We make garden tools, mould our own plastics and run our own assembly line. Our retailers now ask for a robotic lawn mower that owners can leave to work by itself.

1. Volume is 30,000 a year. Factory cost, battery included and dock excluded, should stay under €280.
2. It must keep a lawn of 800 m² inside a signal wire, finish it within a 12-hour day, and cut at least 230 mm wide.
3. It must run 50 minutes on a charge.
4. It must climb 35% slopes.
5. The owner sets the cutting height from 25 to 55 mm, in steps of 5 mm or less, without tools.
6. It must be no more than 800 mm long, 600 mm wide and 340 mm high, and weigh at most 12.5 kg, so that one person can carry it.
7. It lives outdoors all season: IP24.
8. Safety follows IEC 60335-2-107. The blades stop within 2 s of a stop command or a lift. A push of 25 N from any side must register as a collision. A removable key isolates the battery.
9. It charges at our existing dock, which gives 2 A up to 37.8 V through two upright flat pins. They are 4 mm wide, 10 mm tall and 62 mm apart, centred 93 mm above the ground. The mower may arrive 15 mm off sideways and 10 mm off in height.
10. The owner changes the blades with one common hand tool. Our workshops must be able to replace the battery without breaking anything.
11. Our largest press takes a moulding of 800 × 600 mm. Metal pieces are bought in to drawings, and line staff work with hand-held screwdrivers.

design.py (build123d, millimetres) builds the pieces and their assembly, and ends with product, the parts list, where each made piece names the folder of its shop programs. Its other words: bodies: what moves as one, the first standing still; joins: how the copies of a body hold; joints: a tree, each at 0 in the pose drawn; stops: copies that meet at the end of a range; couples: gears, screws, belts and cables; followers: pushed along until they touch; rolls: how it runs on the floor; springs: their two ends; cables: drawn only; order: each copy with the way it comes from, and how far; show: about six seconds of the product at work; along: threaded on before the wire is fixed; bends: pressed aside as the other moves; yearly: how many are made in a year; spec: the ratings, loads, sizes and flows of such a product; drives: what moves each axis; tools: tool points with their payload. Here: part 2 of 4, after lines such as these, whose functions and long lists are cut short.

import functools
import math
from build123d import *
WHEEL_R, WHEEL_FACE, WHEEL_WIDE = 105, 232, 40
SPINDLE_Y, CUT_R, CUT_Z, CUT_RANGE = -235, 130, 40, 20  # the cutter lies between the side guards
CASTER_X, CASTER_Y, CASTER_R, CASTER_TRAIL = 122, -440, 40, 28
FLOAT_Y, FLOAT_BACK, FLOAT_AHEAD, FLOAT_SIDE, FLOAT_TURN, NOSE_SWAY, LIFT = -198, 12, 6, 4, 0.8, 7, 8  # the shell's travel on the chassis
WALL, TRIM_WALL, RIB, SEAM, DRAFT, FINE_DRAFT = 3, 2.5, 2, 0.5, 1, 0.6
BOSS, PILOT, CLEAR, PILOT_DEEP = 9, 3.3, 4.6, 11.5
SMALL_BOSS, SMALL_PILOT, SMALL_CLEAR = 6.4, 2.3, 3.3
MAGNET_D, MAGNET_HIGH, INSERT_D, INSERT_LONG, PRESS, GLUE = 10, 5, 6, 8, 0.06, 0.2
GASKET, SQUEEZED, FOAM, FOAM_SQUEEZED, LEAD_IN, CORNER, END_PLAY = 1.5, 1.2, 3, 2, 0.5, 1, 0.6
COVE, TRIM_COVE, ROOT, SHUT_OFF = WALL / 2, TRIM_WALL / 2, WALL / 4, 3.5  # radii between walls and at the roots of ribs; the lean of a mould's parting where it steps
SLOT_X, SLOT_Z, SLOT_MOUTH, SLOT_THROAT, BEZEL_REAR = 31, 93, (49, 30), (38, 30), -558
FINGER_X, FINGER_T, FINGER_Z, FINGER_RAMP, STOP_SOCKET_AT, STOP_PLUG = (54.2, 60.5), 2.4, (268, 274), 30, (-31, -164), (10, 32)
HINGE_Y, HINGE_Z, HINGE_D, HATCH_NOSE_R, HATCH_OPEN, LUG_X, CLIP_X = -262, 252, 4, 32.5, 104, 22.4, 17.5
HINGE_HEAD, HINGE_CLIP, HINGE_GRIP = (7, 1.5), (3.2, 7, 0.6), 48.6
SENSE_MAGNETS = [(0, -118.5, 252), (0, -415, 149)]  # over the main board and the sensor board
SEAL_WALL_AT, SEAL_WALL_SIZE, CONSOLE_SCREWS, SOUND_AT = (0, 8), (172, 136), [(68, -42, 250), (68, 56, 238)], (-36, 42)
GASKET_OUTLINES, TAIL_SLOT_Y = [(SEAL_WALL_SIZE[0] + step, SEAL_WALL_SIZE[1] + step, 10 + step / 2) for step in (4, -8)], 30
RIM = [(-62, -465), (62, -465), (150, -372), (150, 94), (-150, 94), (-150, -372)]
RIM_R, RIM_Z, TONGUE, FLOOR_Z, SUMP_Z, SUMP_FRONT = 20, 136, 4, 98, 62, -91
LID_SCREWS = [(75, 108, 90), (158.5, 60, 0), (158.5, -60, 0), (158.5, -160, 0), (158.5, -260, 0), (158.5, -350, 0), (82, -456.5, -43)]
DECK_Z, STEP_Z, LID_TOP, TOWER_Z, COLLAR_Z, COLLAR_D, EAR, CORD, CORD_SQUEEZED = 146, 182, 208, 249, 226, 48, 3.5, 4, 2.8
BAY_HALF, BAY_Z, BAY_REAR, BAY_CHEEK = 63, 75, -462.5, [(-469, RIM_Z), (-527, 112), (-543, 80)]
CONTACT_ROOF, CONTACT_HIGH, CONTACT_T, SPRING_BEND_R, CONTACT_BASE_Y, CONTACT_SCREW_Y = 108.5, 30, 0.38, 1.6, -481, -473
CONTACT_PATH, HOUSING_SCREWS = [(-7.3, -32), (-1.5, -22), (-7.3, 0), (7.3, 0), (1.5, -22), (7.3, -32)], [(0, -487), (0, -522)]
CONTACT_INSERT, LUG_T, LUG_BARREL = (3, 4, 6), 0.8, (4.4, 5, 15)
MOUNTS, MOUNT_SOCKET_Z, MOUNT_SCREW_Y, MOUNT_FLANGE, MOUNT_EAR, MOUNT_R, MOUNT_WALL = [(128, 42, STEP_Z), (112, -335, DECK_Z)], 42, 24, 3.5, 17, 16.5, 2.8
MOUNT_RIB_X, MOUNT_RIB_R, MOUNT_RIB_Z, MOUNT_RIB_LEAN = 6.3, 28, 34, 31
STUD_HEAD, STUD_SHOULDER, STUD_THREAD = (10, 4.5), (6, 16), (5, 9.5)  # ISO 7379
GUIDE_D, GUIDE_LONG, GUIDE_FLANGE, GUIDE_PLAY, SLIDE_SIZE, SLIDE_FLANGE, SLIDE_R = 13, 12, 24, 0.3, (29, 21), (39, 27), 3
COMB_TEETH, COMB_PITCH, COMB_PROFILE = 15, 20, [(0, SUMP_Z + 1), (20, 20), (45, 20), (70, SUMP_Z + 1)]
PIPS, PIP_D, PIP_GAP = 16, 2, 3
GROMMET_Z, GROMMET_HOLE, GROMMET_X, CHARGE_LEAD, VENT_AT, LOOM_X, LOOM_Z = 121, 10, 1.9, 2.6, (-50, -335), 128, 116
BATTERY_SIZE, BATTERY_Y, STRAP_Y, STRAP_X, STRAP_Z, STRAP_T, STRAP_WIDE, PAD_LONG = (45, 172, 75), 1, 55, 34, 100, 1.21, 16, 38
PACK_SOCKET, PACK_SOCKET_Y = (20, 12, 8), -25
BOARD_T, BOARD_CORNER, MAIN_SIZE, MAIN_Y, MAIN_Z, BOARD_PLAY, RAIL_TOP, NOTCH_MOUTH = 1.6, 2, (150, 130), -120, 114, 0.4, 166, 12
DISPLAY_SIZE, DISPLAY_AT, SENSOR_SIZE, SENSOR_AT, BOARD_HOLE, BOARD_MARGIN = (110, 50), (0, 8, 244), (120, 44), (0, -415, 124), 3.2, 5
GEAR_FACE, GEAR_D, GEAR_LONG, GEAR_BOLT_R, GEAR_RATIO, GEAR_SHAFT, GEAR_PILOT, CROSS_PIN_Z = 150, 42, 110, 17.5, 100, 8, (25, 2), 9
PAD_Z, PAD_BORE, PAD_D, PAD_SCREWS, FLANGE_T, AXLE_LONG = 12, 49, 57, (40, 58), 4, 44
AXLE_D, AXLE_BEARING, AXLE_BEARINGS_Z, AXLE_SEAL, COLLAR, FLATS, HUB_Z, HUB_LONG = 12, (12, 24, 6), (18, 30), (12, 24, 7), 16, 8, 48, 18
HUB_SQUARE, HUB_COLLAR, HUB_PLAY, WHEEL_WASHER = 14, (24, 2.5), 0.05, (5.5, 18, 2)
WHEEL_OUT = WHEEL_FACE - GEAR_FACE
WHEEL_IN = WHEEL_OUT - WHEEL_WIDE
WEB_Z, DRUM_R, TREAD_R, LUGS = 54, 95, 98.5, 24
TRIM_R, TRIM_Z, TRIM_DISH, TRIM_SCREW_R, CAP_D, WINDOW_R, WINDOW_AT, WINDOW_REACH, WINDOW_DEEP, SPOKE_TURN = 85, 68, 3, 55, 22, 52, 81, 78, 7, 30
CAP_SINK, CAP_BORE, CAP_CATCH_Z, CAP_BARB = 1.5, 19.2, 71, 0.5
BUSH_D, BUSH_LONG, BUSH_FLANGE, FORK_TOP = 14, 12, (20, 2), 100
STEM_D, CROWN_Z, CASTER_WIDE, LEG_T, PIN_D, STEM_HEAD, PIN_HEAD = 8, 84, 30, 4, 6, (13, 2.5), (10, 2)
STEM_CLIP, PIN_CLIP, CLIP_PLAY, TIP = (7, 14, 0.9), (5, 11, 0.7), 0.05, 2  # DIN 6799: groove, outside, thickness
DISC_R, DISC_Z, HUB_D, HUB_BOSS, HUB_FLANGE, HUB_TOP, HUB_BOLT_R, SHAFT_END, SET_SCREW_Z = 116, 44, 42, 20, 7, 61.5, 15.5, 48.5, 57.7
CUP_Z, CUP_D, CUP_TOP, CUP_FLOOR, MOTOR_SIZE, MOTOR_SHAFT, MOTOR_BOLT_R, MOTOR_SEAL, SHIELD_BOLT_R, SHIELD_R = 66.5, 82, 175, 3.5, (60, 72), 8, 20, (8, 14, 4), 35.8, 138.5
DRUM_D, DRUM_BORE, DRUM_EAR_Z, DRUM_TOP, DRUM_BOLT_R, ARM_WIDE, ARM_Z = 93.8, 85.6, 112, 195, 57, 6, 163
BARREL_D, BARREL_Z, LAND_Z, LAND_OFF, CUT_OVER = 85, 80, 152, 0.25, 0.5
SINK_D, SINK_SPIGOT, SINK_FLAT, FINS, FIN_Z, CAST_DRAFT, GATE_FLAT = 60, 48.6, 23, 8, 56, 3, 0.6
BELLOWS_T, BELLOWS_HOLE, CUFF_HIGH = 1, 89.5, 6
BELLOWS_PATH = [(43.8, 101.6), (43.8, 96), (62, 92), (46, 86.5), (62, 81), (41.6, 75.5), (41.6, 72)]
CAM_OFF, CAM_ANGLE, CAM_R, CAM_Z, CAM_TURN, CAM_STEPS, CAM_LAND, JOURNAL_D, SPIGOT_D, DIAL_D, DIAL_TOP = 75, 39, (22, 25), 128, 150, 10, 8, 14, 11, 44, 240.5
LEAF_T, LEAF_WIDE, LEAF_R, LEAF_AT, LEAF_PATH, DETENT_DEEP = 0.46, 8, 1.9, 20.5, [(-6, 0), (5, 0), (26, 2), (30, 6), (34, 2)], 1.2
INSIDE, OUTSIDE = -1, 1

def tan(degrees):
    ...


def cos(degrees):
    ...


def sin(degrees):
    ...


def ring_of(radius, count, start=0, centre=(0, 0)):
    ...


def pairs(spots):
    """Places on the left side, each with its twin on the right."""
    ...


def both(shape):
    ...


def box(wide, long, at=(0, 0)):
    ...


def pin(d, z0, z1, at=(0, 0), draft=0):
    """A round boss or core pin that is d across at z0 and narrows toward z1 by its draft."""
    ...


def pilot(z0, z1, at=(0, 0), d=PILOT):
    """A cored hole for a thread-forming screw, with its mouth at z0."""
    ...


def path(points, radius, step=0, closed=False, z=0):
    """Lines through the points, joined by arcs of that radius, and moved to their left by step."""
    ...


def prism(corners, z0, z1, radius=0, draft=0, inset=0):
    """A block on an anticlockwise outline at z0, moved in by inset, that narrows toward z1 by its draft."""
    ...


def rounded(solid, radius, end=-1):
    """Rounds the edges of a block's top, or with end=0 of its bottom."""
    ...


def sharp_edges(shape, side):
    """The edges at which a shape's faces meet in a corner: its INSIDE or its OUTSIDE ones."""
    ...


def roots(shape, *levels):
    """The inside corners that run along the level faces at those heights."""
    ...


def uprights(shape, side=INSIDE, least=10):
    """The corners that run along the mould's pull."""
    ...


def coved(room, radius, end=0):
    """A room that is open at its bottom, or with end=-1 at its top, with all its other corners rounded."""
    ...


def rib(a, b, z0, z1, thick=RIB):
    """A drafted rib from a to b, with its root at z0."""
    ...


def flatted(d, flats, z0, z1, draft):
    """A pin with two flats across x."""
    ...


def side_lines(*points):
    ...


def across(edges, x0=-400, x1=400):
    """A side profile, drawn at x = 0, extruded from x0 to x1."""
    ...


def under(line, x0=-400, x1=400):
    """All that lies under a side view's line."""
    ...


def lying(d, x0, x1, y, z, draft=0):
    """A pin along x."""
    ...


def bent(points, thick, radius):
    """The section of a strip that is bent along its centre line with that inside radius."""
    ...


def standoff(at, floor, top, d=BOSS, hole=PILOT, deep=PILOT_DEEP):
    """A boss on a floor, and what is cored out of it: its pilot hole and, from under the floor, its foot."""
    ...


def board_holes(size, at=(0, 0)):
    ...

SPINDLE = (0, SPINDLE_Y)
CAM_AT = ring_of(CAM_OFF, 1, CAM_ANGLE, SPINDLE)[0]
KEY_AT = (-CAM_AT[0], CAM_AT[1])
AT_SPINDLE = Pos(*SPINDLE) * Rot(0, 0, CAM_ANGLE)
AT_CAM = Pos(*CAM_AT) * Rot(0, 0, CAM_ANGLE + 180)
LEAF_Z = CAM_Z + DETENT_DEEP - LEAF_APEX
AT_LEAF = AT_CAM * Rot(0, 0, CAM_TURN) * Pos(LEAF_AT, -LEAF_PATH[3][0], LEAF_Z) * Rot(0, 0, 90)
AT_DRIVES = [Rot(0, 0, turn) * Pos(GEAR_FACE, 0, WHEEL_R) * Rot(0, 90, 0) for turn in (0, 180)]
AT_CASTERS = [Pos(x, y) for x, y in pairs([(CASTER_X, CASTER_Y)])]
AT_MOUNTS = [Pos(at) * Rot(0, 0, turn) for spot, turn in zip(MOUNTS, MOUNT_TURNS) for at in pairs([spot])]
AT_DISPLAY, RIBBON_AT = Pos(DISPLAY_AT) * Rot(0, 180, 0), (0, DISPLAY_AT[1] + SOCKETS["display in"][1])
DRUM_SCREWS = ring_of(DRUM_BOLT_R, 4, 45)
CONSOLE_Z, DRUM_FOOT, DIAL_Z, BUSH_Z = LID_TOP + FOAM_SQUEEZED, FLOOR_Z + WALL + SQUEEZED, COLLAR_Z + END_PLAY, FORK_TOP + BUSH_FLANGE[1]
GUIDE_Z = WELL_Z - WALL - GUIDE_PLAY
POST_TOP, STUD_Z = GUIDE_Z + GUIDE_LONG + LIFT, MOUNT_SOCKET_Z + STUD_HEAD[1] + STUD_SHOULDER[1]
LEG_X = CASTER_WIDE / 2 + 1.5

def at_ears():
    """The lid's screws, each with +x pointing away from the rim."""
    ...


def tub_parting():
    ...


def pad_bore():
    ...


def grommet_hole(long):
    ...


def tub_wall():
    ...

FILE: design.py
def caster_bracket():
    """A plate, a boss and two ribs on the tub's wall, outside the sealed room."""
    seat = (CASTER_X, CASTER_Y)
    outline = [(72, -452), (CASTER_X + 8, CASTER_Y - 17), (CASTER_X + 19, CASTER_Y - 4), (143, -378), (100, -400)]
    with BuildPart() as bracket:
        add([tub_wall(), prism(RIM, RIM_Z, RIM_Z - WALL, inset=-80), pin(BUSH_D + 8, RIM_Z, BUSH_Z, seat, DRAFT)])
        add([rib(seat, end, RIM_Z - 1, BUSH_Z + 1, TRIM_WALL) for end in ((78, -443), (127, -391))])
        fillet(uprights(bracket.part), CORNER)
        fillet(roots(bracket.part, RIM_Z - WALL), ROOT)
        add(prism(outline, RIM_Z, FORK_TOP, 3, DRAFT), mode=Mode.INTERSECT)
    return bracket.part


def make_tub():
    floor, sump, bay = FLOOR_Z + WALL, SUMP_Z + WALL, BAY_Z + WALL
    step = lambda wall: [(SUMP_FRONT + wall, FLOOR_Z + wall), (SUMP_FRONT + wall + 3, 0)]
    nose = box(2 * BAY_HALF, 90, (0, -499))
    pocket = box(BATTERY_SIZE[0] + 0.6, 200, (0, BATTERY_Y))
    with BuildPart() as room:
        add(prism(RIM, RIM_Z + TONGUE + 1, sump, RIM_R, DRAFT, WALL - 0.1))
        add(under([(-700, floor), *step(WALL)]), mode=Mode.SUBTRACT)
        # The sides of the battery's pocket, the drum's seat and the foot of the height cam's pivot
        add([rib((x, SUMP_FRONT), (x, RIM[3][1]), sump - 1, sump + 16, TRIM_WALL) for x in (pocket[0][0] - 1.25, pocket[1][0] + 1.25)], mode=Mode.SUBTRACT)
        add([pin(DRUM_D + 6, floor - 1, DRUM_EAR_Z - 2, SPINDLE, DRAFT), pin(20, CAM_Z, floor - 1, CAM_AT, -DRAFT)], mode=Mode.SUBTRACT)
    with BuildPart() as tub:
        add([tub_wall(), prism(nose, RIM_Z, BAY_Z, 0, DRAFT) & tub_parting()])
        add([place * solid for place in at_ears() for solid in (pin(BOSS + 1, RIM_Z, RIM_Z - 17, draft=DRAFT), rib((0, 0), (-15, 0), RIM_Z, RIM_Z - 16.5, EAR))])
        fillet(uprights(tub.part), COVE)
        add(under([(-700, BAY_Z), (BAY_REAR - 0.5, BAY_Z), (BAY_REAR, FLOOR_Z), *step(0)]), mode=Mode.SUBTRACT)
        fillet(tub.faces().sort_by(Axis.Z)[0].edges(), COVE + WALL)
        fillet(roots(tub.part, FLOOR_Z), COVE)
        # A comb behind the cutter stops hands and stones, and lets grass through: its gaps are under 20 wide and over 120 from the blades (ISO 13857).
        with GridLocations(COMB_PITCH, 0, COMB_TEETH, 1):
            add(across(side_lines(*COMB_PROFILE, COMB_PROFILE[0]), -WALL, WALL) & rib((0, -10), (0, 80), SUMP_Z + 1, 0, WALL))
        fillet(roots(tub.part, SUMP_Z), ROOT)
        # Seats of the drive units
        pad = [pin(PAD_D, -3, PAD_Z, draft=FINE_DRAFT), *(pin(BOSS + 0.5, -3, PAD_Z + SQUEEZED, at, FINE_DRAFT) for at in box(*PAD_SCREWS))]
        add([place * solid for place in AT_DRIVES for solid in pad])
        fillet(sharp_edges(tub.part, INSIDE).filter_by_position(Axis.Y, -PAD_D / 2 - BOSS, PAD_D / 2 + BOSS), ROOT)
        add([*both(caster_bracket()), prism(RIM, RIM_Z, RIM_Z + TONGUE, RIM_R, DRAFT)])
        add([coved(room.part, COVE, -1), coved(prism(box(2 * BAY_HALF - 2 * WALL - 2, 200, (0, -565.6)), bay, RIM_Z + 10, 0, -FINE_DRAFT), COVE, -1)], mode=Mode.SUBTRACT)
        # Stiffening ribs, the drum's socket, the ends of the battery's pocket and the main board's rails
        add([AT_SPINDLE * rib(a, b, floor - 1, floor + 8) for a, b in zip(ring_of(DRUM_D / 2 + 2, 4, 90 - CAM_ANGLE), ring_of(95, 4, 90 - CAM_ANGLE))])
        add([rib((-148, y), (148, y), floor - 1, floor + 9) for y in (SPINDLE_Y - 94, SPINDLE_Y + 94)])
        add([rib((x, SPINDLE_Y - 135), (x, SUMP_FRONT + 2), floor - 1, floor + 7) for x in (-94, 94)])
        add([pin(DRUM_D + 0.2, floor, DRUM_EAR_Z, SPINDLE, -DRAFT), pin(BELLOWS_HOLE, floor + 1, FLOOR_Z - 1, SPINDLE)], mode=Mode.SUBTRACT)
        add([rib((0, BATTERY_Y + side * (BATTERY_SIZE[1] / 2 + 0.2)), (0, y), sump - 1, sump + 25) for side, y in ((1, 91.2), (-1, SUMP_FRONT + 3))])
        slot = prism(box(20, BOARD_T + BOARD_PLAY, (MAIN_SIZE[0] / 2 + BOARD_PLAY - 10, MAIN_Y)), floor, RAIL_TOP + 1, 0, -FINE_DRAFT, (MAIN_Z - floor) * tan(FINE_DRAFT))
        add(both(prism(box(9, 9, (MAIN_SIZE[0] / 2 - 0.5, MAIN_Y)), floor - 1, RAIL_TOP, 0, FINE_DRAFT) - slot))
        add([*both(rib((40, MAIN_Y - 8), (40, MAIN_Y + 8), floor - 1, MAIN_Z)), rib((0, MAIN_Y - (BOARD_T + BOARD_PLAY) / 2), (0, SPINDLE_Y + 94), floor - 1, RIM_Z)])
        add([pin(4, floor - 1, floor + 22, (x + dx, y), DRAFT) for x, y in pairs([(LOOM_X, -180), (LOOM_X, -300)]) for dx in (-8, 8)])  # pegs for the looms
        # The height cam's pivot, and the screw bosses
        add(pin(12, CAM_Z - 1, CAM_Z + 10, CAM_AT, FINE_DRAFT))
        add([pin(14, CAM_Z - WALL, FLOOR_Z - 1, CAM_AT, -DRAFT), pin(7, CAM_Z + 7, CAM_Z - 5, CAM_AT, -DRAFT)], mode=Mode.SUBTRACT)
        posts = [standoff(tuple((AT_SPINDLE * Pos(*at)).position), floor, DRUM_EAR_Z, deep=11) for at in DRUM_SCREWS]
        posts += [standoff(at, sump, STRAP_Z - STRAP_T / 2, deep=13.5) for at in box(2 * STRAP_X, 2 * STRAP_Y)]
        posts += [standoff(at, bay, CONTACT_ROOF, deep=12) for at in HOUSING_SCREWS]
        posts += [standoff(at, floor, SENSOR_AT[2], SMALL_BOSS + 0.6, SMALL_PILOT, 9.5) for at in board_holes(SENSOR_SIZE, SENSOR_AT)]
        posts += [standoff(tuple(AT_LEAF.position), floor, LEAF_Z - LEAF_T / 2, SMALL_BOSS + 0.6, SMALL_PILOT, 10.5)]
        add([boss for boss, _ in posts])
        add([core for _, cores in posts for core in cores], mode=Mode.SUBTRACT)
        add([pilot(RIM_Z + 1, RIM_Z - 14.5, at) for at in pairs(LID_SCREWS)], mode=Mode.SUBTRACT)
        add([place * solid for place in AT_DRIVES for solid in (pad_bore(), *(pilot(PAD_Z + 2, 0, at) for at in box(*PAD_SCREWS)))], mode=Mode.SUBTRACT)
        add(grommet_hole(WALL + 2), mode=Mode.SUBTRACT)
        add([place * pin(BUSH_D + 0.15, end, (BUSH_Z + RIM_Z) / 2, draft=FINE_DRAFT) for place in AT_CASTERS for end in (BUSH_Z, RIM_Z)], mode=Mode.SUBTRACT)
    return tub.part


def lid_body(wall):
    """The lid's deck, the step for the rear mounts, the hump, the main board's tower, two collars and the seat of the slide."""
    base, hollow = DECK_Z - 1 - wall, lambda block: rounded(block, COVE) if wall else block
    with BuildPart() as body:
        add(hollow(prism(RIM, RIM_Z - wall, DECK_Z - wall, RIM_R, DRAFT, 6 if wall else -WALL)))
        add(hollow(prism(box(292, 86, (0, 47)), base, STEP_Z - wall, 16, 1.5 * DRAFT, wall)))
        add(rounded(prism(box(206, 386, (0, -107)), base, LID_TOP - wall, 24, 3 * DRAFT, wall), 6 - wall))
        add(rounded(prism(box(170, 44, (0, MAIN_Y + 12)), LID_TOP - 1 - wall, TOWER_Z - wall, 8, 1.5 * DRAFT, wall), 4.5 - wall))
        add([hollow(pin(COLLAR_D - 2 * wall, LID_TOP - 1 - wall, COLLAR_Z - wall, at, DRAFT)) for at in (CAM_AT, KEY_AT)])
        add(hollow(pin(SLIDE_FLANGE[0] - 2 * wall, LID_TOP - 1 - wall, GUIDE_Z - wall, (0, FLOAT_Y), DRAFT)))
        add([pin(16 - 1.8 * wall, z - wall, LID_TOP - 1 - wall, (x, y), -DRAFT) for x, y, z in pairs(CONSOLE_SCREWS)])
    return body.part


def mount_screws():
    return [tuple((place * Pos(0, side * MOUNT_SCREW_Y)).position) for place in AT_MOUNTS for side in (1, -1)]


def cord_line():
    return Wire(path(RIM, RIM_R, WALL / 2, True, RIM_Z + TONGUE + CORD_SQUEEZED / 2))


def make_lid():
    groove_z, post = RIM_Z + TONGUE + CORD_SQUEEZED, (0, FLOAT_Y)
    ear = [prism(box(22, 14, (-5.5, 0)), RIM_Z, RIM_Z + EAR, 2, DRAFT), *(rib((-16, y), (3, y), RIM_Z + 1, DECK_Z - 1) for y in (-5.6, 5.6))]
    with BuildPart() as lid:
        add(lid_body(0))
        # The post of the shell's front magnet sways between these two ribs.
        y, cheek = SENSE_MAGNETS[1][1], NOSE_SWAY + (MAGNET_D + 4 + WALL) / 2
        add(both(rib((cheek, y - FLOAT_AHEAD - 8), (cheek, y + FLOAT_BACK + 8), DECK_Z - 1, SENSE_MAGNETS[1][2] + LIFT + 4, WALL)))
        fillet(sharp_edges(lid.part, INSIDE), COVE)
        add([place * solid for place in at_ears() for solid in ear])
        add(lid_body(WALL), mode=Mode.SUBTRACT)
        add(coved(prism(RIM, RIM_Z - 1, groove_z, RIM_R, DRAFT, -1.2) - prism(RIM, RIM_Z - 2, groove_z + 1, RIM_R, -DRAFT, 4.2), ROOT), mode=Mode.SUBTRACT)
        line = cord_line()  # pairs of pips pinch the cord, and keep it in the groove while the lid is lowered
        add([pin(PIP_D, groove_z + 1, RIM_Z + TONGUE + 0.2, tuple(line @ (k / PIPS) + (line % (k / PIPS)).cross(Vector(0, 0, side * (PIP_GAP + PIP_D) / 2))), DRAFT) for k in range(PIPS) for side in (1, -1)])
        add([pin(BOSS, z - 1, z - 13, (x, y), DRAFT) for x, y, z in mount_screws()])
        add(pin(JOURNAL_D + 7, COLLAR_Z - 1, COLLAR_Z - 12, CAM_AT, DRAFT))
        # Two funnels find the main board's top edge, and three ribs stop the motor cup when the mower is turned over.
        edge, half = MAIN_Z + MAIN_SIZE[1] + BOARD_PLAY, (BOARD_T + BOARD_PLAY) / 2
        flank = [(half, edge), (half + 0.1, edge - 3), (NOTCH_MOUTH / 2, edge - 12)]
        notch = [(MAIN_Y + side * y, z) for side in (1, -1) for y, z in flank[::side]]
        add(both(rib((60, MAIN_Y - 7.5), (60, MAIN_Y + 8), TOWER_Z - 1, flank[-1][1], TRIM_WALL) - across(side_lines(*notch, notch[0]), 50, 70)))
        add([rib(a, b, LID_TOP - 1, CUP_TOP + CUT_RANGE + CUT_OVER, WALL) for a, b in zip(*(ring_of(r, 3, 10, SPINDLE) for r in (CUP_D / 2 - 3, CUP_D / 2 + 11)))])
        fillet(roots(lid.part, *(top - WALL for top in (DECK_Z, STEP_Z, LID_TOP, COLLAR_Z))), ROOT)
        add([rib((-97, y), (97, y), LID_TOP - 1, LID_TOP - 9) for y in (-70, 30, -150)])
        (wide, long, radius), top = GASKET_OUTLINES[1], LID_TOP + WALL  # a rim that locates the console's gasket
        add(prism(box(wide, long, SEAL_WALL_AT), LID_TOP - 1, top, radius, DRAFT, 0.1) - prism(box(wide, long, SEAL_WALL_AT), LID_TOP - 2, top + 1, radius, -DRAFT, RIB))
        # The post on which the shell's guide bush rises
        add(pin(BOSS, GUIDE_Z - 1, POST_TOP, post, FINE_DRAFT))
        add(pin(4, POST_TOP - 14.5, GUIDE_Z - WALL - 1, post, -DRAFT), mode=Mode.SUBTRACT)
        holes = [pilot(POST_TOP + 1, POST_TOP - 12.5, post), pin(JOURNAL_D + 2, COLLAR_Z - 12, COLLAR_Z - 11, CAM_AT, 45)]
        holes += [pin(CLEAR, RIM_Z - 1, DECK_Z, at) for at in pairs(LID_SCREWS)] + [pin(CLEAR, z + 1, z - 5, (x, y)) for x, y, z in pairs(CONSOLE_SCREWS)]
        holes += [pilot(z + 1, z - 11, (x, y)) for x, y, z in mount_screws()]
        holes += [pin(JOURNAL_D + 0.4, COLLAR_Z, LID_TOP, CAM_AT), pin(JOURNAL_D + 3.2, COLLAR_Z + 1, COLLAR_Z - 2.4, CAM_AT), pin(16.2, COLLAR_Z + 1, LID_TOP, KEY_AT)]
        holes += [pin(8.2, LID_TOP + 1, LID_TOP - 5, STOP_SOCKET_AT), pin(8, DECK_Z + 1, DECK_Z - 5, VENT_AT), pin(24, LID_TOP + 1, LID_TOP - 5, RIBBON_AT)]
        holes += [AT_CAM * Pos(COLLAR_D / 2 - 1, 0, COLLAR_Z) * Solid.make_box(6, 1.2, 2, Plane((-3, -0.6, -0.6)))]  # the dial's index
        add(holes, mode=Mode.SUBTRACT)
    return lid.part


def make_lid_seal():
    line = cord_line()
    with BuildPart() as cord:
        with BuildSketch(Plane(line @ 0, z_dir=line % 0)):
            Circle(CORD / 2)
        sweep(path=line)
    return cord.part


def make_shell_mount():
    """A rubber dome, 75 Shore A, with a rib on each side of its two screws. The four together take about 10 N for each mm that the shell moves, in any level direction. The head of the shell's stud rests in its socket, and can rise to the lip."""
    floor, bore, knee = MOUNT_SOCKET_Z, STUD_HEAD[0] / 2 + 0.2, MOUNT_R - 1
    lip, neck = floor + STUD_HEAD[1] + LIFT, STUD_SHOULDER[0] / 2 + 0.8
    with BuildPart() as mount:
        with BuildSketch():
            SlotCenterToCenter(2 * MOUNT_SCREW_Y, MOUNT_EAR, rotation=90)
            Circle(MOUNT_R + 0.5)
        extrude(amount=MOUNT_FLANGE, taper=DRAFT)
        with BuildSketch(Plane.XZ):
            Polygon((0, 0), (MOUNT_R, 0), (knee, 20), (bore + 3.2, floor - 3), (bore + 2.8, lip + 4), (0, lip + 4), align=None)
        revolve(axis=Axis.Z)
        slope = pin(2 * MOUNT_RIB_R, MOUNT_FLANGE, MOUNT_RIB_Z, draft=MOUNT_RIB_LEAN)
        add(both(rib((MOUNT_RIB_X, -MOUNT_RIB_R), (MOUNT_RIB_X, MOUNT_RIB_R), MOUNT_FLANGE, MOUNT_RIB_Z, WALL) & slope))
        with BuildSketch(Plane.XZ):
            Polygon((0, 0), (MOUNT_R - MOUNT_WALL, 0), (knee - MOUNT_WALL, 19.5), (bore + 3.3 - MOUNT_WALL, floor - 3.5), (0, floor - 3.5), align=None)
            Polygon((0, floor), (bore, floor), (bore, lip), (neck, lip + 0.4), (neck, lip + 1.5), (bore + 0.6, lip + 4), (0, lip + 4), align=None)
        revolve(axis=Axis.Z, mode=Mode.SUBTRACT)
        add([pin(CLEAR, -1, MOUNT_FLANGE + 1, (0, y)) for y in (MOUNT_SCREW_Y, -MOUNT_SCREW_Y)], mode=Mode.SUBTRACT)
    return mount.part


SLIDE_HIGH = WALL + 2 * GUIDE_PLAY
GUIDE_NECK = SLIDE_HIGH + TRIM_WALL + GUIDE_PLAY


def make_guide_slide():
    """A cross slide: the shell's slot runs fore and aft on its block, and its own slot runs sideways, and turns, on the bush."""
    with BuildPart() as slide:
        add(prism(box(*SLIDE_SIZE), SLIDE_HIGH, 0, SLIDE_R, FINE_DRAFT))
        add(prism(box(*SLIDE_FLANGE), SLIDE_HIGH, SLIDE_HIGH + TRIM_WALL, SLIDE_R, DRAFT))
        add(prism(box(GUIDE_D + 2 * FLOAT_SIDE, GUIDE_D + 0.4), GUIDE_NECK, -1, CORNER, -FINE_DRAFT), mode=Mode.SUBTRACT)
    return slide.part


def make_guide_bush():
    """The slide's slot runs on its neck, and lifts it by its flange."""
    bore, neck, flange = (BOSS + GUIDE_PLAY) / 2, GUIDE_D / 2, GUIDE_FLANGE / 2
    with BuildPart() as bush:
        with BuildSketch(Plane.XZ):
            Polygon((bore, 0), (neck - 0.04, 0), (neck, GUIDE_NECK), (flange, GUIDE_NECK), (flange - 0.1, GUIDE_NECK + TRIM_WALL), (neck + 0.4, GUIDE_NECK + TRIM_WALL), (neck + 0.2, GUIDE_LONG), (bore - 0.12, GUIDE_LONG), align=None)
        revolve(axis=Axis.Z)
    return bush.part


def make_contact_housing():
    """Two V-guides, 50 wide and 30 deep, for the dock's flat pins; the tub's nose is their floor."""
    top, front, throat, rear = CONTACT_ROOF + TRIM_WALL, -543, -513, CONTACT_BASE_Y + 0.5
    guide = lambda mouth, neck, y0, y1: [(SLOT_X - mouth, y0), (SLOT_X + mouth, y0), (SLOT_X + neck, throat), (SLOT_X + neck, y1), (SLOT_X - neck, y1), (SLOT_X - neck, throat)]
    roof = box(117, 76, (0, front + 37.5))
    with BuildPart() as housing:
        add(prism(roof, CONTACT_ROOF, top, inset=-WALL))
        add(both(prism(guide(27.3, 11.3, front, rear + TRIM_WALL), CONTACT_ROOF, BAY_Z + WALL + 0.2, 0, FINE_DRAFT)))
        fillet(sharp_edges(housing.part, INSIDE), TRIM_COVE)
        add(prism(roof, CONTACT_ROOF, top, 2, DRAFT) + prism(roof, CONTACT_ROOF, BAY_Z, 2, FINE_DRAFT), mode=Mode.INTERSECT)
        add([pin(2 * CONTACT_INSERT[1] + 0.5, CONTACT_ROOF + 1, top - CONTACT_INSERT[2] - 3.5, at, DRAFT) for at in pairs([(SLOT_X, CONTACT_SCREW_Y)])])
        add(both(coved(prism(guide(26, 8.6, front - 2, rear), CONTACT_ROOF, BAY_Z, 0, -FINE_DRAFT), TRIM_COVE)), mode=Mode.SUBTRACT)
        add(both(prism(box(16.4, 34, (SLOT_X, rear - 17.2)), CONTACT_ROOF - 2, top + 1, CORNER)), mode=Mode.SUBTRACT)
        add([pin(CONTACT_INSERT[1], top + 1, top - CONTACT_INSERT[2] - 1.5, at) for at in pairs([(SLOT_X, CONTACT_SCREW_Y)])], mode=Mode.SUBTRACT)
        add([pin(CLEAR, top + 1, CONTACT_ROOF - 1, at) for at in HOUSING_SCREWS], mode=Mode.SUBTRACT)
    return housing.part


CONTACT_TAB_WIDE, CONTACT_TAB_Z = 7, CONTACT_ROOF + TRIM_WALL + CONTACT_T / 2 - (BAY_Z + WALL + 0.5)
CONTACT_TAB = [(0, CONTACT_HIGH - 1), (0, CONTACT_TAB_Z), (CONTACT_SCREW_Y - CONTACT_BASE_Y + 4.5, CONTACT_TAB_Z)]


def make_contact():
    """A folded spring that grips both sides of the dock's 4 mm pin."""
    with BuildPart() as contact:
        extrude(bent(CONTACT_PATH, CONTACT_T, SPRING_BEND_R), CONTACT_HIGH, dir=(0, 0, 1))
        extrude(Plane.YZ * bent(CONTACT_TAB, CONTACT_T, SPRING_BEND_R), CONTACT_TAB_WIDE / 2, both=True)
        add(pin(SMALL_CLEAR, CONTACT_HIGH, CONTACT_HIGH + 6, (0, CONTACT_SCREW_Y - CONTACT_BASE_Y)), mode=Mode.SUBTRACT)
    return contact.part


def make_ring_terminal():
    """Its barrel, crimped on the lead, points to -y."""
    d, near, far = LUG_BARREL
    with BuildPart() as terminal:
        with BuildSketch():
            Circle(3.2)
            Rectangle(d - 1, near + 2, align=(Align.CENTER, Align.MAX))
            Circle(1.6, mode=Mode.SUBTRACT)
        extrude(amount=LUG_T)
        add(Pos(0, 0, d / 2 + 0.1) * Rot(90, 0, 0) * pin(d, near, far))
    return terminal.part


BATTERY_TOP = SUMP_Z + WALL + BATTERY_SIZE[2]
STRAP_TOP, STRAP_SIDE = BATTERY_TOP + FOAM_SQUEEZED + STRAP_T / 2 - STRAP_Z, BATTERY_SIZE[0] / 2 + 1.5
STRAP_PATH = [(-STRAP_X - 8, 0), (-STRAP_SIDE, 0), (-STRAP_SIDE, STRAP_TOP), (STRAP_SIDE, STRAP_TOP), (STRAP_SIDE, 0), (STRAP_X + 8, 0)]


def make_battery_strap():
    with BuildPart() as strap:
        extrude(Plane.XZ * bent(STRAP_PATH, STRAP_T, STRAP_T), STRAP_WIDE / 2, both=True)
        with Locations(*pairs([(STRAP_X, 0, STRAP_T)])):
            Hole(CLEAR / 2, 2 * STRAP_T)
    return strap.part


def make_battery_pad():
    """Self-adhesive foam, through which the strap presses the pack."""
    with BuildPart() as pad:
        with BuildSketch():
            RectangleRounded(PAD_LONG, STRAP_WIDE, CORNER)
        extrude(amount=FOAM)
    return pad.part


def make_battery():
    """Eighteen 18650 cells, 9S2P, in their case with protection board, thermistor and socket."""
    with BuildPart() as pack:
        Box(*BATTERY_SIZE, align=(Align.CENTER, Align.CENTER, Align.MIN))
        fillet(pack.edges().filter_by(Axis.Y), 3)
        with Locations((0, PACK_SOCKET_Y, BATTERY_SIZE[2] + PACK_SOCKET[2] / 2)):
            Box(*PACK_SOCKET)
    return pack.part


def bare_board(size, holes):
    with BuildPart() as board:
        with BuildSketch():
            RectangleRounded(*size, BOARD_CORNER)
            if holes:
                with Locations(*board_holes(size)):
                    Circle(BOARD_HOLE / 2, mode=Mode.SUBTRACT)
        extrude(amount=BOARD_T)
    return board.part


def make_main_board():
    return bare_board(MAIN_SIZE, False)


def make_display_board():
    return bare_board(DISPLAY_SIZE, True)


def make_sensor_board():
    return bare_board(SENSOR_SIZE, True)


def make_key_switch():
    with BuildPart() as switch:
        with BuildSketch(Plane.XZ):
            Polygon((0, -28), (7.5, -28), (7.5, -14), (8, -14), (8, 0), (11, 0), (11, 3), (10, 4), (3.1, 4), (3.1, -14), (0, -14), align=None)
        revolve(axis=Axis.Z)
        add([pin(10, -14, -11), prism(box(3, 9.4), -14, 5)], mode=Mode.SUBTRACT)  # the key's bit comes out only when it is turned off
    return switch.part


def make_key():
    with BuildPart() as key:
        add([pin(6, -13.9, 7), prism(box(9, 2.6), -13.9, -11.1)])
        with BuildSketch(Plane.XZ):
            with Locations((0, 15)):
                RectangleRounded(28, 20, 6)
        extrude(amount=3.2, both=True)
    return key.part


def make_stop_socket():
    """IEC 61076-2-104, M8: a flange with its seal on the lid, a thread for the plug above it and one for the nut below."""
    with BuildPart() as socket:
        add([pin(12, 0, 3), pin(8, -11, 10)])
    return socket.part


def make_stop_plug():
    d, long = STOP_PLUG
    with BuildPart() as body:
        add([pin(d, 0, long - 10), pin(d - 1, long - 10, long, draft=8)])
        add(pin(8, 0, 6), mode=Mode.SUBTRACT)
    return body.part


def make_grommet():
    with BuildPart() as grommet:
        with BuildSketch(Plane.XZ):
            Polygon((0, -WALL - 3), (4.8, -WALL - 3), (6.2, -WALL), (5.5, -WALL), (5.5, 0), (7.5, 0), (7, 2), (0, 2), align=None)
        revolve(axis=Axis.Z)
        add([pin(CHARGE_LEAD, -WALL - 4, 3, at) for at in pairs([(GROMMET_X, 0)])], mode=Mode.SUBTRACT)
    return grommet.part


def make_vent():
    with BuildPart() as vent:
        add([pin(15, 0, 4), pin(8, 0, -WALL), pin(9.6, -WALL, -WALL - 4, draft=20)])
    return vent.part

# The drive units and wheels, along z from the gearmotor's face


def make_gearmotor():
    """Planetary reducer, DC motor and encoder cap"""
    r, pilot_r, high = GEAR_D / 2, GEAR_PILOT[0] / 2, GEAR_PILOT[1]
    with BuildPart() as case:
        with BuildSketch(Plane.XZ):
            Polygon((0, -GEAR_LONG), (r - 3, -GEAR_LONG), (r - 3, -99), (r - 1, -99), (r - 1, -42), (r, -42), (r, 0), (pilot_r, 0), (pilot_r, high), (GEAR_SHAFT / 2 + 0.05, high), (GEAR_SHAFT / 2 + 0.05, -14), (11.1, -14), (11.1, -24), (2.55, -24), (2.55, -46), (12.5, -46), (12.5, -94), (2.55, -94), (2.55, -102), (0, -102), align=None)
        revolve(axis=Axis.Z)
        add([pin(4, 1, -9, at) for at in ring_of(GEAR_BOLT_R, 4, 45)], mode=Mode.SUBTRACT)
    return case.part


def make_gear_output():
    with BuildPart() as output:
        add([pin(GEAR_SHAFT, -15, 14), pin(22, -23.9, -14.1)])
        add(lying(CROSS_PIN[1], -10, 10, 0, CROSS_PIN_Z), mode=Mode.SUBTRACT)
    return output.part


def make_wheel_rotor():
    with BuildPart() as rotor:
        add([pin(5, -24.2, -101.8), pin(24, -46.2, -93.8)])
    return rotor.part


def make_axle_housing(stock=0):
    """It carries the gearmotor on its pilot and 35 bolt circle, and has bored seats for two 6901 bearings and the shaft seal"""
    flange, mouth, recess = PAD_Z + SQUEEZED, AXLE_BEARING[1] / 2, GEAR_PILOT[0] / 2 + 0.1
    seat, inner, outer = mouth - PRESS / 2 - stock, AXLE_BEARINGS_Z[0] + AXLE_BEARING[2], AXLE_BEARINGS_Z[1]
    with BuildPart() as housing:
        add(prism(box(PAD_SCREWS[0] + 18, PAD_SCREWS[1] + 14), flange, flange + FLANGE_T, 8, DRAFT))
        for end in (0, AXLE_LONG):
            add([pin(31.5, flange, end, draft=FINE_DRAFT), *(pin(11, flange, end, at, FINE_DRAFT) for at in ring_of(GEAR_BOLT_R, 4, 45))])
        add(pin(PAD_BORE - 0.4, flange, flange - 5, draft=2 * DRAFT) - pin(PAD_BORE - 6, flange, flange - 6, draft=-DRAFT))
        with BuildSketch(Plane.XZ):
            Polygon((0, 0), (recess + 0.04, 0), (recess, GEAR_PILOT[1] + 0.3), (mouth + 0.3, GEAR_PILOT[1] + 0.6), (mouth + 0.1, AXLE_BEARINGS_Z[0] - 0.5), (seat + stock / 4, AXLE_BEARINGS_Z[0]), (seat, inner),
                    (mouth - 1.2, inner), (mouth - 1.5, (inner + outer) / 2), (mouth - 1.2, outer), (seat, outer), (seat + stock / 2, AXLE_LONG - LEAD_IN), (mouth + 0.3, AXLE_LONG), (0, AXLE_LONG), align=None)
        revolve(axis=Axis.Z, mode=Mode.SUBTRACT)
        add([pin(4.2, flange + 0.3, end, at, -FINE_DRAFT) for at in ring_of(GEAR_BOLT_R, 4, 45) for end in (-1, AXLE_LONG + 1)], mode=Mode.SUBTRACT)
        add([pin(CLEAR, 0, AXLE_LONG, at) for at in box(*PAD_SCREWS)], mode=Mode.SUBTRACT)
    return housing.part


def make_axle_gasket():
    with BuildPart() as gasket:
        with BuildSketch():
            Circle(PAD_D / 2)
            Circle(PAD_BORE / 2, mode=Mode.SUBTRACT)
        extrude(amount=GASKET)
    return gasket.part


SHAFT_START, SHAFT_TIP, SEAT_D, LAND_D, END_D, TIP_D = GEAR_PILOT[1] + 1, HUB_Z + HUB_LONG - 1, AXLE_D + 0.01, AXLE_D - 0.05, 11, FLATS - 0.4
SOCKET_D, SOCKET_END, SLOT_WIDE, SLOT_END, CROSS_PIN = GEAR_SHAFT + 0.1, 15, 3.2, CROSS_PIN_Z + 2.2, (2, 3, 14)
THREAD_D, THREAD_PITCH, THREAD_MOUTH, THREAD_DEEP, TAP_DRILL, DRILL_DEEP = 5, 0.8, 5.6, 15, 4.2, 19
# Diameter and place, from the tip to the collar: the wheel's square, a cone that opens the seal's lip, the lip's land, which the bearings slip over, and their seat
SEAT_END = AXLE_BEARINGS_Z[1] + AXLE_BEARING[2]
SHAFT_STEPS = [(TIP_D, SHAFT_TIP), (END_D, SHAFT_TIP - (END_D - TIP_D) / 2), (END_D, HUB_Z - 0.5), (LAND_D, HUB_Z - 3), (LAND_D, SEAT_END + 1), (SEAT_D, SEAT_END + 0.5), (SEAT_D, AXLE_BEARINGS_Z[0]), (COLLAR, AXLE_BEARINGS_Z[0])]


def make_wheel_shaft():
    bore = SOCKET_D / 2
    with BuildPart() as shaft:
        with BuildSketch(Plane.XZ):
            Polygon((0, SOCKET_END), (bore, SOCKET_END), (bore, SHAFT_START + LEAD_IN), (bore + LEAD_IN, SHAFT_START), (COLLAR / 2 - LEAD_IN, SHAFT_START), (COLLAR / 2, SHAFT_START + LEAD_IN),
                    *((d / 2, z) for d, z in SHAFT_STEPS[::-1]), (0, SHAFT_TIP), align=None)
        revolve(axis=Axis.Z)
        add([pin(THREAD_D, SHAFT_TIP + 1, SHAFT_TIP - THREAD_DEEP), pin(TAP_DRILL, SHAFT_TIP, SHAFT_TIP - DRILL_DEEP), pin(THREAD_MOUTH, SHAFT_TIP, SHAFT_TIP - 1, draft=30)], mode=Mode.SUBTRACT)
        add(prism(box(2 * COLLAR, SLOT_WIDE), 0, SLOT_END), mode=Mode.SUBTRACT)
        with PolarLocations(FLATS / 2 + 5, 4):
            add(prism(box(10, 20), HUB_Z, SHAFT_TIP + 1), mode=Mode.SUBTRACT)
    return shaft.part


HUB_SEAT, HUB_END = HUB_Z + HUB_COLLAR[1], HUB_Z + HUB_LONG


def hub_square(tight=0):
    return prism(box(HUB_SQUARE, HUB_SQUARE), HUB_SEAT, HUB_END, 2, CAST_DRAFT / 2, tight / 2)


def cast_disc(d, z0, z1):
    """A die-cast disc, with a flat toward -x where its gate is trimmed off."""
    return pin(d, z0, z1, draft=CAST_DRAFT) & prism(box(2 * d, 2 * d, (d / 2 + GATE_FLAT, 0)), z0, z1, 0, CAST_DRAFT)


def make_wheel_hub(broached=True):
    """Pressed into the wheel, it takes the screw's clamp and spreads the torque: 9 MPa on the plastic at 5 Nm"""
    bore = box(FLATS + HUB_PLAY, FLATS + HUB_PLAY)
    with BuildPart() as hub:
        add([cast_disc(HUB_COLLAR[0], HUB_SEAT, HUB_Z), hub_square()])
        cored_out = [prism(bore, end, (HUB_Z + HUB_END) / 2, CORNER, DRAFT, 0.25) for end in (HUB_Z, HUB_END)]
        add(prism(bore, HUB_Z, HUB_END) if broached else cored_out, mode=Mode.SUBTRACT)
    return hub.part


@functools.cache
def make_wheel_body():
    boss, bore, top = HUB_COLLAR[0] / 2, TRIM_R + 0.6, WHEEL_OUT - 0.5
    with BuildPart() as wheel:
        with BuildSketch(Plane.XZ):
            Polygon((0, HUB_SEAT), (boss - 0.1, HUB_SEAT), (boss, WEB_Z), (bore + 2.2, WEB_Z), (bore + 2.7, top - WALL), (DRUM_R - 3.1, top - WALL), (DRUM_R - 2.6, WHEEL_IN), (DRUM_R, WHEEL_IN), (DRUM_R - 0.5, top), (bore, top), (bore - 0.4, WEB_Z + WALL), (boss, WEB_Z + WALL), (boss - 0.2, HUB_END), (0, HUB_END), align=None)
        revolve(axis=Axis.Z)
        fillet(sharp_edges(wheel.part, INSIDE), COVE)
        add(pin(58, WEB_Z + 1, WHEEL_IN + 3, draft=DRAFT) - pin(53.5, WEB_Z, WHEEL_IN, draft=-DRAFT))
        with PolarLocations(TRIM_SCREW_R, 3, SPOKE_TURN):  # sleeves that locate the trim's bosses
            add(pin(BOSS + 5, WEB_Z + 1, TRIM_Z + 6, draft=FINE_DRAFT))
        fillet(sharp_edges(wheel.part, INSIDE), ROOT)
        with PolarLocations(0, 6, 30 + SPOKE_TURN):
            add([rib((28, 0), (bore + 2, 0), WEB_Z + 0.5, WHEEL_IN + 4), rib((bore + 1, 0), (DRUM_R - 2, 0), top - 1, WHEEL_IN + 3, WALL), rib((boss - 1, 0), (27.5, 0), WEB_Z + 0.5, HUB_SEAT + 0.5, TRIM_WALL)])
            add(rib((boss - 1, 0), (24, 0), WEB_Z + 1, HUB_END - 1, TRIM_WALL))
        fillet(uprights(wheel.part), ROOT)
        add(hub_square(PRESS), mode=Mode.SUBTRACT)
        with PolarLocations(TRIM_SCREW_R, 3, SPOKE_TURN):
            add([pin(BOSS + 0.46, WEB_Z + WALL, WHEEL_OUT, draft=-FINE_DRAFT), pin(CLEAR, WHEEL_IN, WHEEL_OUT)], mode=Mode.SUBTRACT)
    return wheel.part


def lug_row(z, shrink, start):
    """Pointed lugs with a hollow between each two."""
    r, pitch, land = WHEEL_R - shrink, 360 / LUGS, 0.45
    at = lambda radius, angle: (radius * cos(angle), radius * sin(angle), z)
    edges = []
    for a in (start + k * pitch for k in range(LUGS)):
        edges += [Edge.make_line(at(r, a - land), at(r, a + land)), Edge.make_three_point_arc(at(r, a + land), at(TREAD_R - shrink, a + pitch / 2), at(r, a + pitch - land))]
    return Wire(edges)


def make_tread():
    middle = WHEEL_IN + WHEEL_WIDE / 2
    with BuildPart() as tread:
        for end, start in ((WHEEL_OUT - 0.5, 0), (WHEEL_IN, 180 / LUGS)):
            add(Solid.make_loft([lug_row(middle, 0, start), lug_row(end, 0.4, start)], ruled=True))
        add(pin(2 * DRUM_R, WHEEL_IN, WHEEL_OUT - 0.5, draft=math.degrees(math.atan(0.5 / (WHEEL_WIDE - 0.5)))), mode=Mode.SUBTRACT)
    return tread.part


CAP_Z = WHEEL_OUT - TRIM_DISH - CAP_SINK


def trim_window(wall):
    bottom = WHEEL_OUT - WINDOW_DEEP - (0 if wall else 1)
    window = pin(2 * (WINDOW_R + wall), WHEEL_OUT + 1, bottom, (WINDOW_AT, 0), 6) & pin(2 * (WINDOW_REACH + wall), WHEEL_OUT + 1, bottom, draft=6)
    return window.solid().fillet(wall, uprights(window, OUTSIDE, WINDOW_DEEP)) if wall else window


def make_wheel_trim():
    face = lambda wall: [(0, WHEEL_OUT - TRIM_DISH - wall), (CAP_D / 2 + 6, WHEEL_OUT - TRIM_DISH - wall), (WINDOW_REACH, WHEEL_OUT - wall), (TRIM_R - 1.5 - wall / 2, WHEEL_OUT - wall), (TRIM_R - 0.3 - wall, WHEEL_OUT - 1.5 - wall / 1.3), (TRIM_R - wall, TRIM_Z - wall), (0, TRIM_Z - wall)]
    windows = [Rot(0, 0, SPOKE_TURN + 60 + 120 * k) for k in range(3)]
    bosses = [pin(BOSS, WEB_Z + WALL, WHEEL_OUT, at, -FINE_DRAFT) for at in ring_of(TRIM_SCREW_R, 3, SPOKE_TURN)]
    with BuildPart() as room:
        with BuildSketch(Plane.XZ):
            Polygon(*face(RIB), align=None)
        revolve(axis=Axis.Z)
        add([*(turn * trim_window(RIB) for turn in windows), *bosses, pin(CAP_D + 3, WHEEL_OUT, CAP_CATCH_Z, draft=DRAFT)], mode=Mode.SUBTRACT)
    with BuildPart() as trim:
        with BuildSketch(Plane.XZ):
            Polygon(*face(0), align=None)
        revolve(axis=Axis.Z)
        add([pin(BOSS, WEB_Z + WALL, TRIM_Z + 1, at, -FINE_DRAFT) for at in ring_of(TRIM_SCREW_R, 3, SPOKE_TURN)])
        add([coved(room.part, ROOT), *(turn * trim_window(0) for turn in windows)], mode=Mode.SUBTRACT)
        add([pin(CAP_D + 0.3, CAP_Z, WHEEL_OUT, draft=-DRAFT), pin(CAP_BORE, CAP_CATCH_Z, WHEEL_OUT, draft=-DRAFT)], mode=Mode.SUBTRACT)
        add([pilot(WEB_Z + WALL - 1, WHEEL_OUT - 4, at) for at in ring_of(TRIM_SCREW_R, 3, SPOKE_TURN)], mode=Mode.SUBTRACT)
    return trim.part


def make_hub_cap():
    top, r, catch = CAP_Z + CAP_SINK, CAP_BORE / 2 - 0.1, CAP_CATCH_Z - 0.1
    with BuildPart() as cap:
        with BuildSketch(Plane.XZ):  # two barbed legs
            Polygon((r - 1.1, CAP_Z + 1), (r - 0.95, catch - 2.5), (r - 0.2, catch - 2.5), (r + 0.1 + CAP_BARB, catch - 0.5), (r + 0.1 + CAP_BARB, catch), (r, catch), (r, CAP_Z + 1), align=None)
        revolve(axis=Axis.Z)
        add(prism(box(2 * CAP_D, 5), top, TRIM_Z, 0, FINE_DRAFT), mode=Mode.INTERSECT)
        add([pin(CAP_D, CAP_Z, top, draft=DRAFT), pin(CAP_D - 0.1, top, top + 0.8, draft=40)])
        add(prism(box(CAP_D, 2 * GATE_FLAT, (0, CAP_D / 2)), CAP_Z, top + 1, 0, -DRAFT), mode=Mode.SUBTRACT)  # a flat to prise it off, and for the gate's stub
    return cap.part


# The casters, about their stems


def caster_bore(x0, x1):
    return lying(PIN_D + 0.2, x0, x1, CASTER_TRAIL, CASTER_R)


def make_caster_fork():
    top, eye, half = CROWN_Z + LEG_T, 9, LEG_X + LEG_T
    with BuildPart() as fork:
        with BuildSketch(Plane.YZ):
            with BuildLine():
                Polyline((CASTER_TRAIL - eye * cos(30), CASTER_R - eye * sin(30)), (-13, CROWN_Z - 4), (-13.2, top), (CASTER_TRAIL + eye + 1, top), (CASTER_TRAIL + eye, CASTER_R))
                ThreePointArc((CASTER_TRAIL + eye, CASTER_R), (CASTER_TRAIL, CASTER_R - eye), (CASTER_TRAIL - eye * cos(30), CASTER_R - eye * sin(30)))
            make_face()
        extrude(amount=half + 1, both=True)
        add(prism(box(2 * half, 200), top, 0, 0, FINE_DRAFT), mode=Mode.INTERSECT)
        add(prism(box(2 * LEG_X - 1, 200), CROWN_Z, 0, 0, -FINE_DRAFT), mode=Mode.SUBTRACT)
        add(pin(2 * STEM_D, top - 1, FORK_TOP, draft=DRAFT))
        add([rib((0, 0), end, top - 1, top + 6, WALL) for end in ((half - 2, 30), (2 - half, 30), (half - 2, -6), (2 - half, -6))])
        add([pin(STEM_D - PRESS, CROWN_Z - 1, FORK_TOP + 1), caster_bore(-40, 40)], mode=Mode.SUBTRACT)
    return fork.part


def make_caster_half():
    """Half of the hollow wheel; two are welded together, each peg in the other's socket."""
    r, half, bore = CASTER_R, CASTER_WIDE / 2, PIN_D / 2 + 0.12
    with BuildPart() as shell:
        with BuildSketch(Plane.XZ) as section:
            Polygon((bore + 0.2, 0), (bore + 3, 0), (bore + 3.2, half - TRIM_WALL), (r - TRIM_WALL - 0.4, half - TRIM_WALL), (r - TRIM_WALL, 0), (r, 0), (r - 0.4, half), (bore + 3.5, half), (bore + 3, half + 0.9), (bore, half + 0.9), align=None)
            fillet(section.vertices().sort_by_distance((r, half, 0))[0], 12)
            fillet(section.vertices().sort_by_distance((r - TRIM_WALL - 0.4, half - TRIM_WALL, 0))[0], 12 - TRIM_WALL)
        revolve(axis=Axis.Z)
        add([pin(6.5, 0, half - 1, (20, 0), -DRAFT), pin(4, 0, half - 1, (-20, 0), -DRAFT), pin(2.9, 1, -3, (-20, 0), DRAFT)])
        add(pin(3.05, -1, half - TRIM_WALL, (20, 0), FINE_DRAFT), mode=Mode.SUBTRACT)
    return shell.part


def make_caster_bush():
    """Two of them sit loosely in the tub, between the fork and the stem's clip; the flange lies under z = 0."""
    with BuildPart() as bush:
        add([pin(BUSH_D, 0, BUSH_LONG, draft=FINE_DRAFT), pin(BUSH_FLANGE[0], 0, -BUSH_FLANGE[1], draft=DRAFT)])
        add(pin(STEM_D + 0.15, -BUSH_FLANGE[1], BUSH_LONG, draft=-FINE_DRAFT), mode=Mode.SUBTRACT)
        chamfer(bush.faces().sort_by(Axis.Z)[-1].edges(), LEAD_IN)
    return bush.part


STEM_GROOVE, PIN_GROOVE = RIM_Z + BUSH_FLANGE[1] - CROWN_Z + 0.4, 2 * (LEG_X + LEG_T - 0.5) + 0.3


def pin_profile(d, head, groove_z, clip):
    end = groove_z + clip[2] + TIP
    return [(0, -head[1]), (head[0] / 2 - 0.4, -head[1]), (head[0] / 2, 0.4 - head[1]), (head[0] / 2, 0), (d / 2, 0), (d / 2, end - 0.6), (d / 2 - 0.6, end), (0, end)]


def headed_pin(d, head, groove_z, clip):
    """Its head lies under z = 0, and a groove for a DIN 6799 clip near its tip."""
    with BuildPart() as stud:
        with BuildSketch(Plane.XZ):
            Polygon(*pin_profile(d, head, groove_z, clip), align=None)
            with Locations((clip[0] / 2, groove_z)):
                Rectangle(d, clip[2] + CLIP_PLAY, align=Align.MIN, mode=Mode.SUBTRACT)
        revolve(axis=Axis.Z)
    return stud.part


def make_caster_stem():
    """It is knurled where it is pressed into the fork."""
    return headed_pin(STEM_D, STEM_HEAD, STEM_GROOVE, STEM_CLIP)


def make_caster_axle():
    return headed_pin(PIN_D, PIN_HEAD, PIN_GROOVE, PIN_CLIP)


def make_hinge_pin():
    return headed_pin(HINGE_D, HINGE_HEAD, HINGE_GRIP, HINGE_CLIP)


# The cutter, about its spindle with +x toward the height cam


MOTOR_Z, SINK_Z, MOTOR_BOLTS = CUP_Z + CUP_FLOOR, CUP_Z - MOTOR_SEAL[2], ring_of(MOTOR_BOLT_R, 4, 45)


def sink_spigot(play=0):
    """Its flat keys the motor flange in the cup's floor."""
    z0, wide = CUP_Z - SQUEEZED, 2 * SINK_D
    return pin(SINK_SPIGOT + 2 * play, z0, MOTOR_Z, draft=CAST_DRAFT) & prism(box(wide, wide, (SINK_FLAT + play - wide / 2, 0)), z0, MOTOR_Z, 0, CAST_DRAFT)


def make_motor_flange(reamed=True):
    """The motor is screwed to it metal on metal, and its fins stand in the disc's draught: with the case, 0.6 W/K, so 20 W of loss warm the motor by 33 K."""
    bosses = [pin(BOSS, SINK_Z, MOTOR_Z, at, -CAST_DRAFT) for at in MOTOR_BOLTS] + [pin(MOTOR_SEAL[1] + 6, SINK_Z, MOTOR_Z, draft=-CAST_DRAFT)]
    fin = prism(box(SINK_D / 2 - 9, RIB, (SINK_D / 4 + 3.5, 0)), FIN_Z, CUP_Z, 0, -CAST_DRAFT) - pin(HUB_BOSS + 4, SINK_Z, FIN_Z, draft=-CAST_DRAFT)
    with BuildPart() as flange:
        add([cast_disc(SINK_D, CUP_Z - SQUEEZED, SINK_Z), sink_spigot()])
        add(pin(2 * MOTOR_BOLT_R, SINK_Z, CUP_Z, draft=CAST_DRAFT).cut(*bosses), mode=Mode.SUBTRACT)
        with PolarLocations(0, FINS, 180 / FINS):
            add(fin & (pin(SINK_D, FIN_Z, SINK_Z + 1) + pin(2 * MOTOR_BOLT_R + 2, SINK_Z, CUP_Z)))
        add([pin(4.5, SINK_Z, MOTOR_Z, at, -CAST_DRAFT) for at in MOTOR_BOLTS], mode=Mode.SUBTRACT)
        bore = [pin(MOTOR_SEAL[1], SINK_Z, MOTOR_Z), pin(MOTOR_SEAL[1] + 2 * LEAD_IN, SINK_Z, SINK_Z + 1, draft=45)]
        add(bore if reamed else pin(MOTOR_SEAL[1] - 0.8, MOTOR_Z, SINK_Z, draft=CAST_DRAFT), mode=Mode.SUBTRACT)
    return flange.part


ARM_REACH = CAM_OFF - CAM_R[0] + 2


def make_motor_cup():
    """Its barrel is a true cylinder, out of a split mould, so that its play in the drum is the same at every height."""
    floor, reach = MOTOR_Z, ARM_REACH
    with BuildPart() as cup:
        add(rounded(pin(CUP_D, CUP_Z, BARREL_Z, draft=-FINE_DRAFT), CORNER, 0))
        add([pin(BARREL_D, BARREL_Z, CUP_TOP), pin(BARREL_D, BARREL_Z, BARREL_Z - 3, draft=30)])
        # The arm keys the cup in the drum's slot, and rests on the cam.
        add(prism(box(reach - 41, ARM_WIDE, ((reach + 41) / 2, 0)), ARM_Z, CUP_TOP, 0, -FINE_DRAFT) + lying(ARM_WIDE, 41, reach, 0, ARM_Z))
        add(prism(box(reach - 45, 2, ((reach + 41) / 2, 0)), ARM_Z, CUP_TOP + 1, 0, -FINE_DRAFT), mode=Mode.SUBTRACT)
        add([rounded(pin(d, z, CUP_TOP + 1, draft=-FINE_DRAFT), TRIM_COVE, 0) for d, z in ((CUP_D - 2 * TRIM_WALL, floor), (BARREL_D - 2 * WALL - 0.5, BARREL_Z + RIB))], mode=Mode.SUBTRACT)
        add([pin(BOSS, floor - 1, CUP_Z + 14.5, at, DRAFT) for at in ring_of(SHIELD_BOLT_R, 4, 45)])
        add(sink_spigot(0.2), mode=Mode.SUBTRACT)
        add([pilot(SINK_Z, CUP_Z + 12, at) for at in ring_of(SHIELD_BOLT_R, 4, 45)], mode=Mode.SUBTRACT)
    return cup.part


def make_guide_drum():
    """Two lands, 50 apart, guide the cup's barrel; the upper one is a bead that strips off the core. The carrier's weight, which hangs on the arm, presses the barrel on one side of each with 16 N.
    The lands are set off so that it then hangs plumb, and the play that the mouldings need lies on their other sides. Lands and slot run in PTFE-filled silicone grease, which the bellows keeps clean."""
    lower, upper = (-LAND_OFF, 0), (LAND_OFF, 0)
    with BuildPart() as drum:
        add([pin(DRUM_D, DRUM_EAR_Z, end, draft=FINE_DRAFT) for end in (DRUM_FOOT, DRUM_TOP)])
        with PolarLocations(0, 4, 45):
            add(prism(box(22, 14, (DRUM_BOLT_R - 4, 0)), DRUM_EAR_Z, DRUM_EAR_Z + EAR, 3, DRAFT))
            add([rib((DRUM_D / 2 - 2, y), (DRUM_BOLT_R + 2, y), DRUM_EAR_Z + 1, DRUM_EAR_Z + 10) for y in (-5.5, 5.5)])
        add(pin(DRUM_BORE, DRUM_FOOT, LAND_Z, lower, -FINE_DRAFT) & pin(DRUM_BORE, LAND_Z, DRUM_FOOT, upper, -15), mode=Mode.SUBTRACT)
        add(pin(DRUM_BORE, LAND_Z - 1, DRUM_TOP + 1, upper, -DRAFT), mode=Mode.SUBTRACT)
        add(prism(box(20, ARM_WIDE + 0.4, (DRUM_D / 2, 0)), ARM_Z - ARM_WIDE / 2 - CUT_RANGE, DRUM_TOP + 1, 0, -FINE_DRAFT), mode=Mode.SUBTRACT)
        add([pin(CLEAR, DRUM_FOOT, DRUM_TOP, at) for at in DRUM_SCREWS], mode=Mode.SUBTRACT)
    return drum.part


def make_bellows():
    """It seals the cup to the tub without friction: the drum's foot clamps its flange, and the shield's collar its cuff."""
    flange, cuff = DRUM_FOOT - (SQUEEZED + GASKET) / 2, (CUP_D + SQUEEZED - GASKET) / 2
    with BuildPart() as bellows:
        with BuildSketch(Plane.XZ):
            add(bent(BELLOWS_PATH, BELLOWS_T, BELLOWS_T / 2))
            Polygon(*box(GASKET, CUFF_HIGH, (cuff + GASKET / 2, CUP_Z + 0.2 + CUFF_HIGH / 2)), align=None)
            with Locations((BELLOWS_PATH[0][0] - BELLOWS_T / 2, flange)):
                Rectangle(DRUM_D / 2 - BELLOWS_PATH[0][0] + BELLOWS_T / 2, GASKET, align=Align.MIN)
        revolve(axis=Axis.Z)
    return bellows.part


DIAL_SEAT = DIAL_TOP - TRIM_WALL


def dial_spigot(play, z0, z1):
    return flatted(SPIGOT_D + play, SPIGOT_D - 3 + play, z0, z1, FINE_DRAFT)


def over_ramp(start, end):
    """The room over a stretch of the cam, between two pairs of angle and height."""
    middle = [(a + b) / 2 for a, b in zip(start, end)]
    rails = [Edge.make_three_point_arc(*((r * cos(a), r * sin(a), z) for a, z in (start, middle, end))) for r in (CAM_R[0] - 2, CAM_R[1] + 2)]
    return Solid.extrude(Face.make_surface_from_curves(*rails), (0, 0, 70))


def make_height_cam():
    """A helical stair: the cutter's weight rests on a level land at each step, and can't turn it. A post ends its travel both ways, and the detent has a notch for each step under its base.
    Stair, pivot, journal and seal run in the same grease as the drum."""
    (inner, outer), top = CAM_R, ARM_Z + CUT_RANGE + 9
    steps = [(CAM_TURN * share, ARM_Z - ARM_WIDE / 2 + CUT_RANGE * share) for share in (2 * k / CAM_STEPS - 1 for k in range(CAM_STEPS + 1))]
    lands = [(angle + side * CAM_LAND / 2, z) for angle, z in steps for side in (-1, 1)]
    stair = [(-CAM_TURN - 16, steps[0][1]), *lands[1:-1], (CAM_TURN + 16, steps[-1][1])]
    apex = ARM_WIDE / 2 / sin(CAM_TURN)
    post = prism([(-apex, 0), (-apex + 40 * cos(CAM_TURN), 40 * sin(CAM_TURN)), (-apex + 40 * cos(CAM_TURN), -40 * sin(CAM_TURN))], steps[0][1] - 5, top + 1, 0, FINE_DRAFT)
    with BuildPart() as cam:
        add(pin(2 * outer + 1, CAM_Z, top, draft=FINE_DRAFT))
        add(pin(2 * inner - 0.6, CAM_Z + 3.5, top + 1, draft=-FINE_DRAFT), mode=Mode.SUBTRACT)
        add([over_ramp(*stretch) - post for stretch in zip(stair, stair[1:])], mode=Mode.SUBTRACT)
        add([pin(18.6, CAM_Z + 1, COLLAR_Z - 12 - END_PLAY, draft=FINE_DRAFT), rounded(pin(JOURNAL_D + 0.2, COLLAR_Z - 13, DIAL_Z, draft=FINE_DRAFT), CORNER), dial_spigot(0, COLLAR_Z, DIAL_SEAT)])
        fillet(roots(cam.part, CAM_Z + 3.5), TRIM_COVE)
        add([pin(12.4, CAM_Z, COLLAR_Z - 15, draft=FINE_DRAFT), pin(8, COLLAR_Z - 16, COLLAR_Z - 3, draft=DRAFT), pilot(DIAL_SEAT + 1, DIAL_SEAT - 12)], mode=Mode.SUBTRACT)
        with PolarLocations(0, 360 * CAM_STEPS // (2 * CAM_TURN)):
            add(lying(2 * (LEAF_R + LEAF_T), LEAF_AT - 5, outer + 2, 0, CAM_Z + DETENT_DEEP - LEAF_R - LEAF_T), mode=Mode.SUBTRACT)
    return cam.part
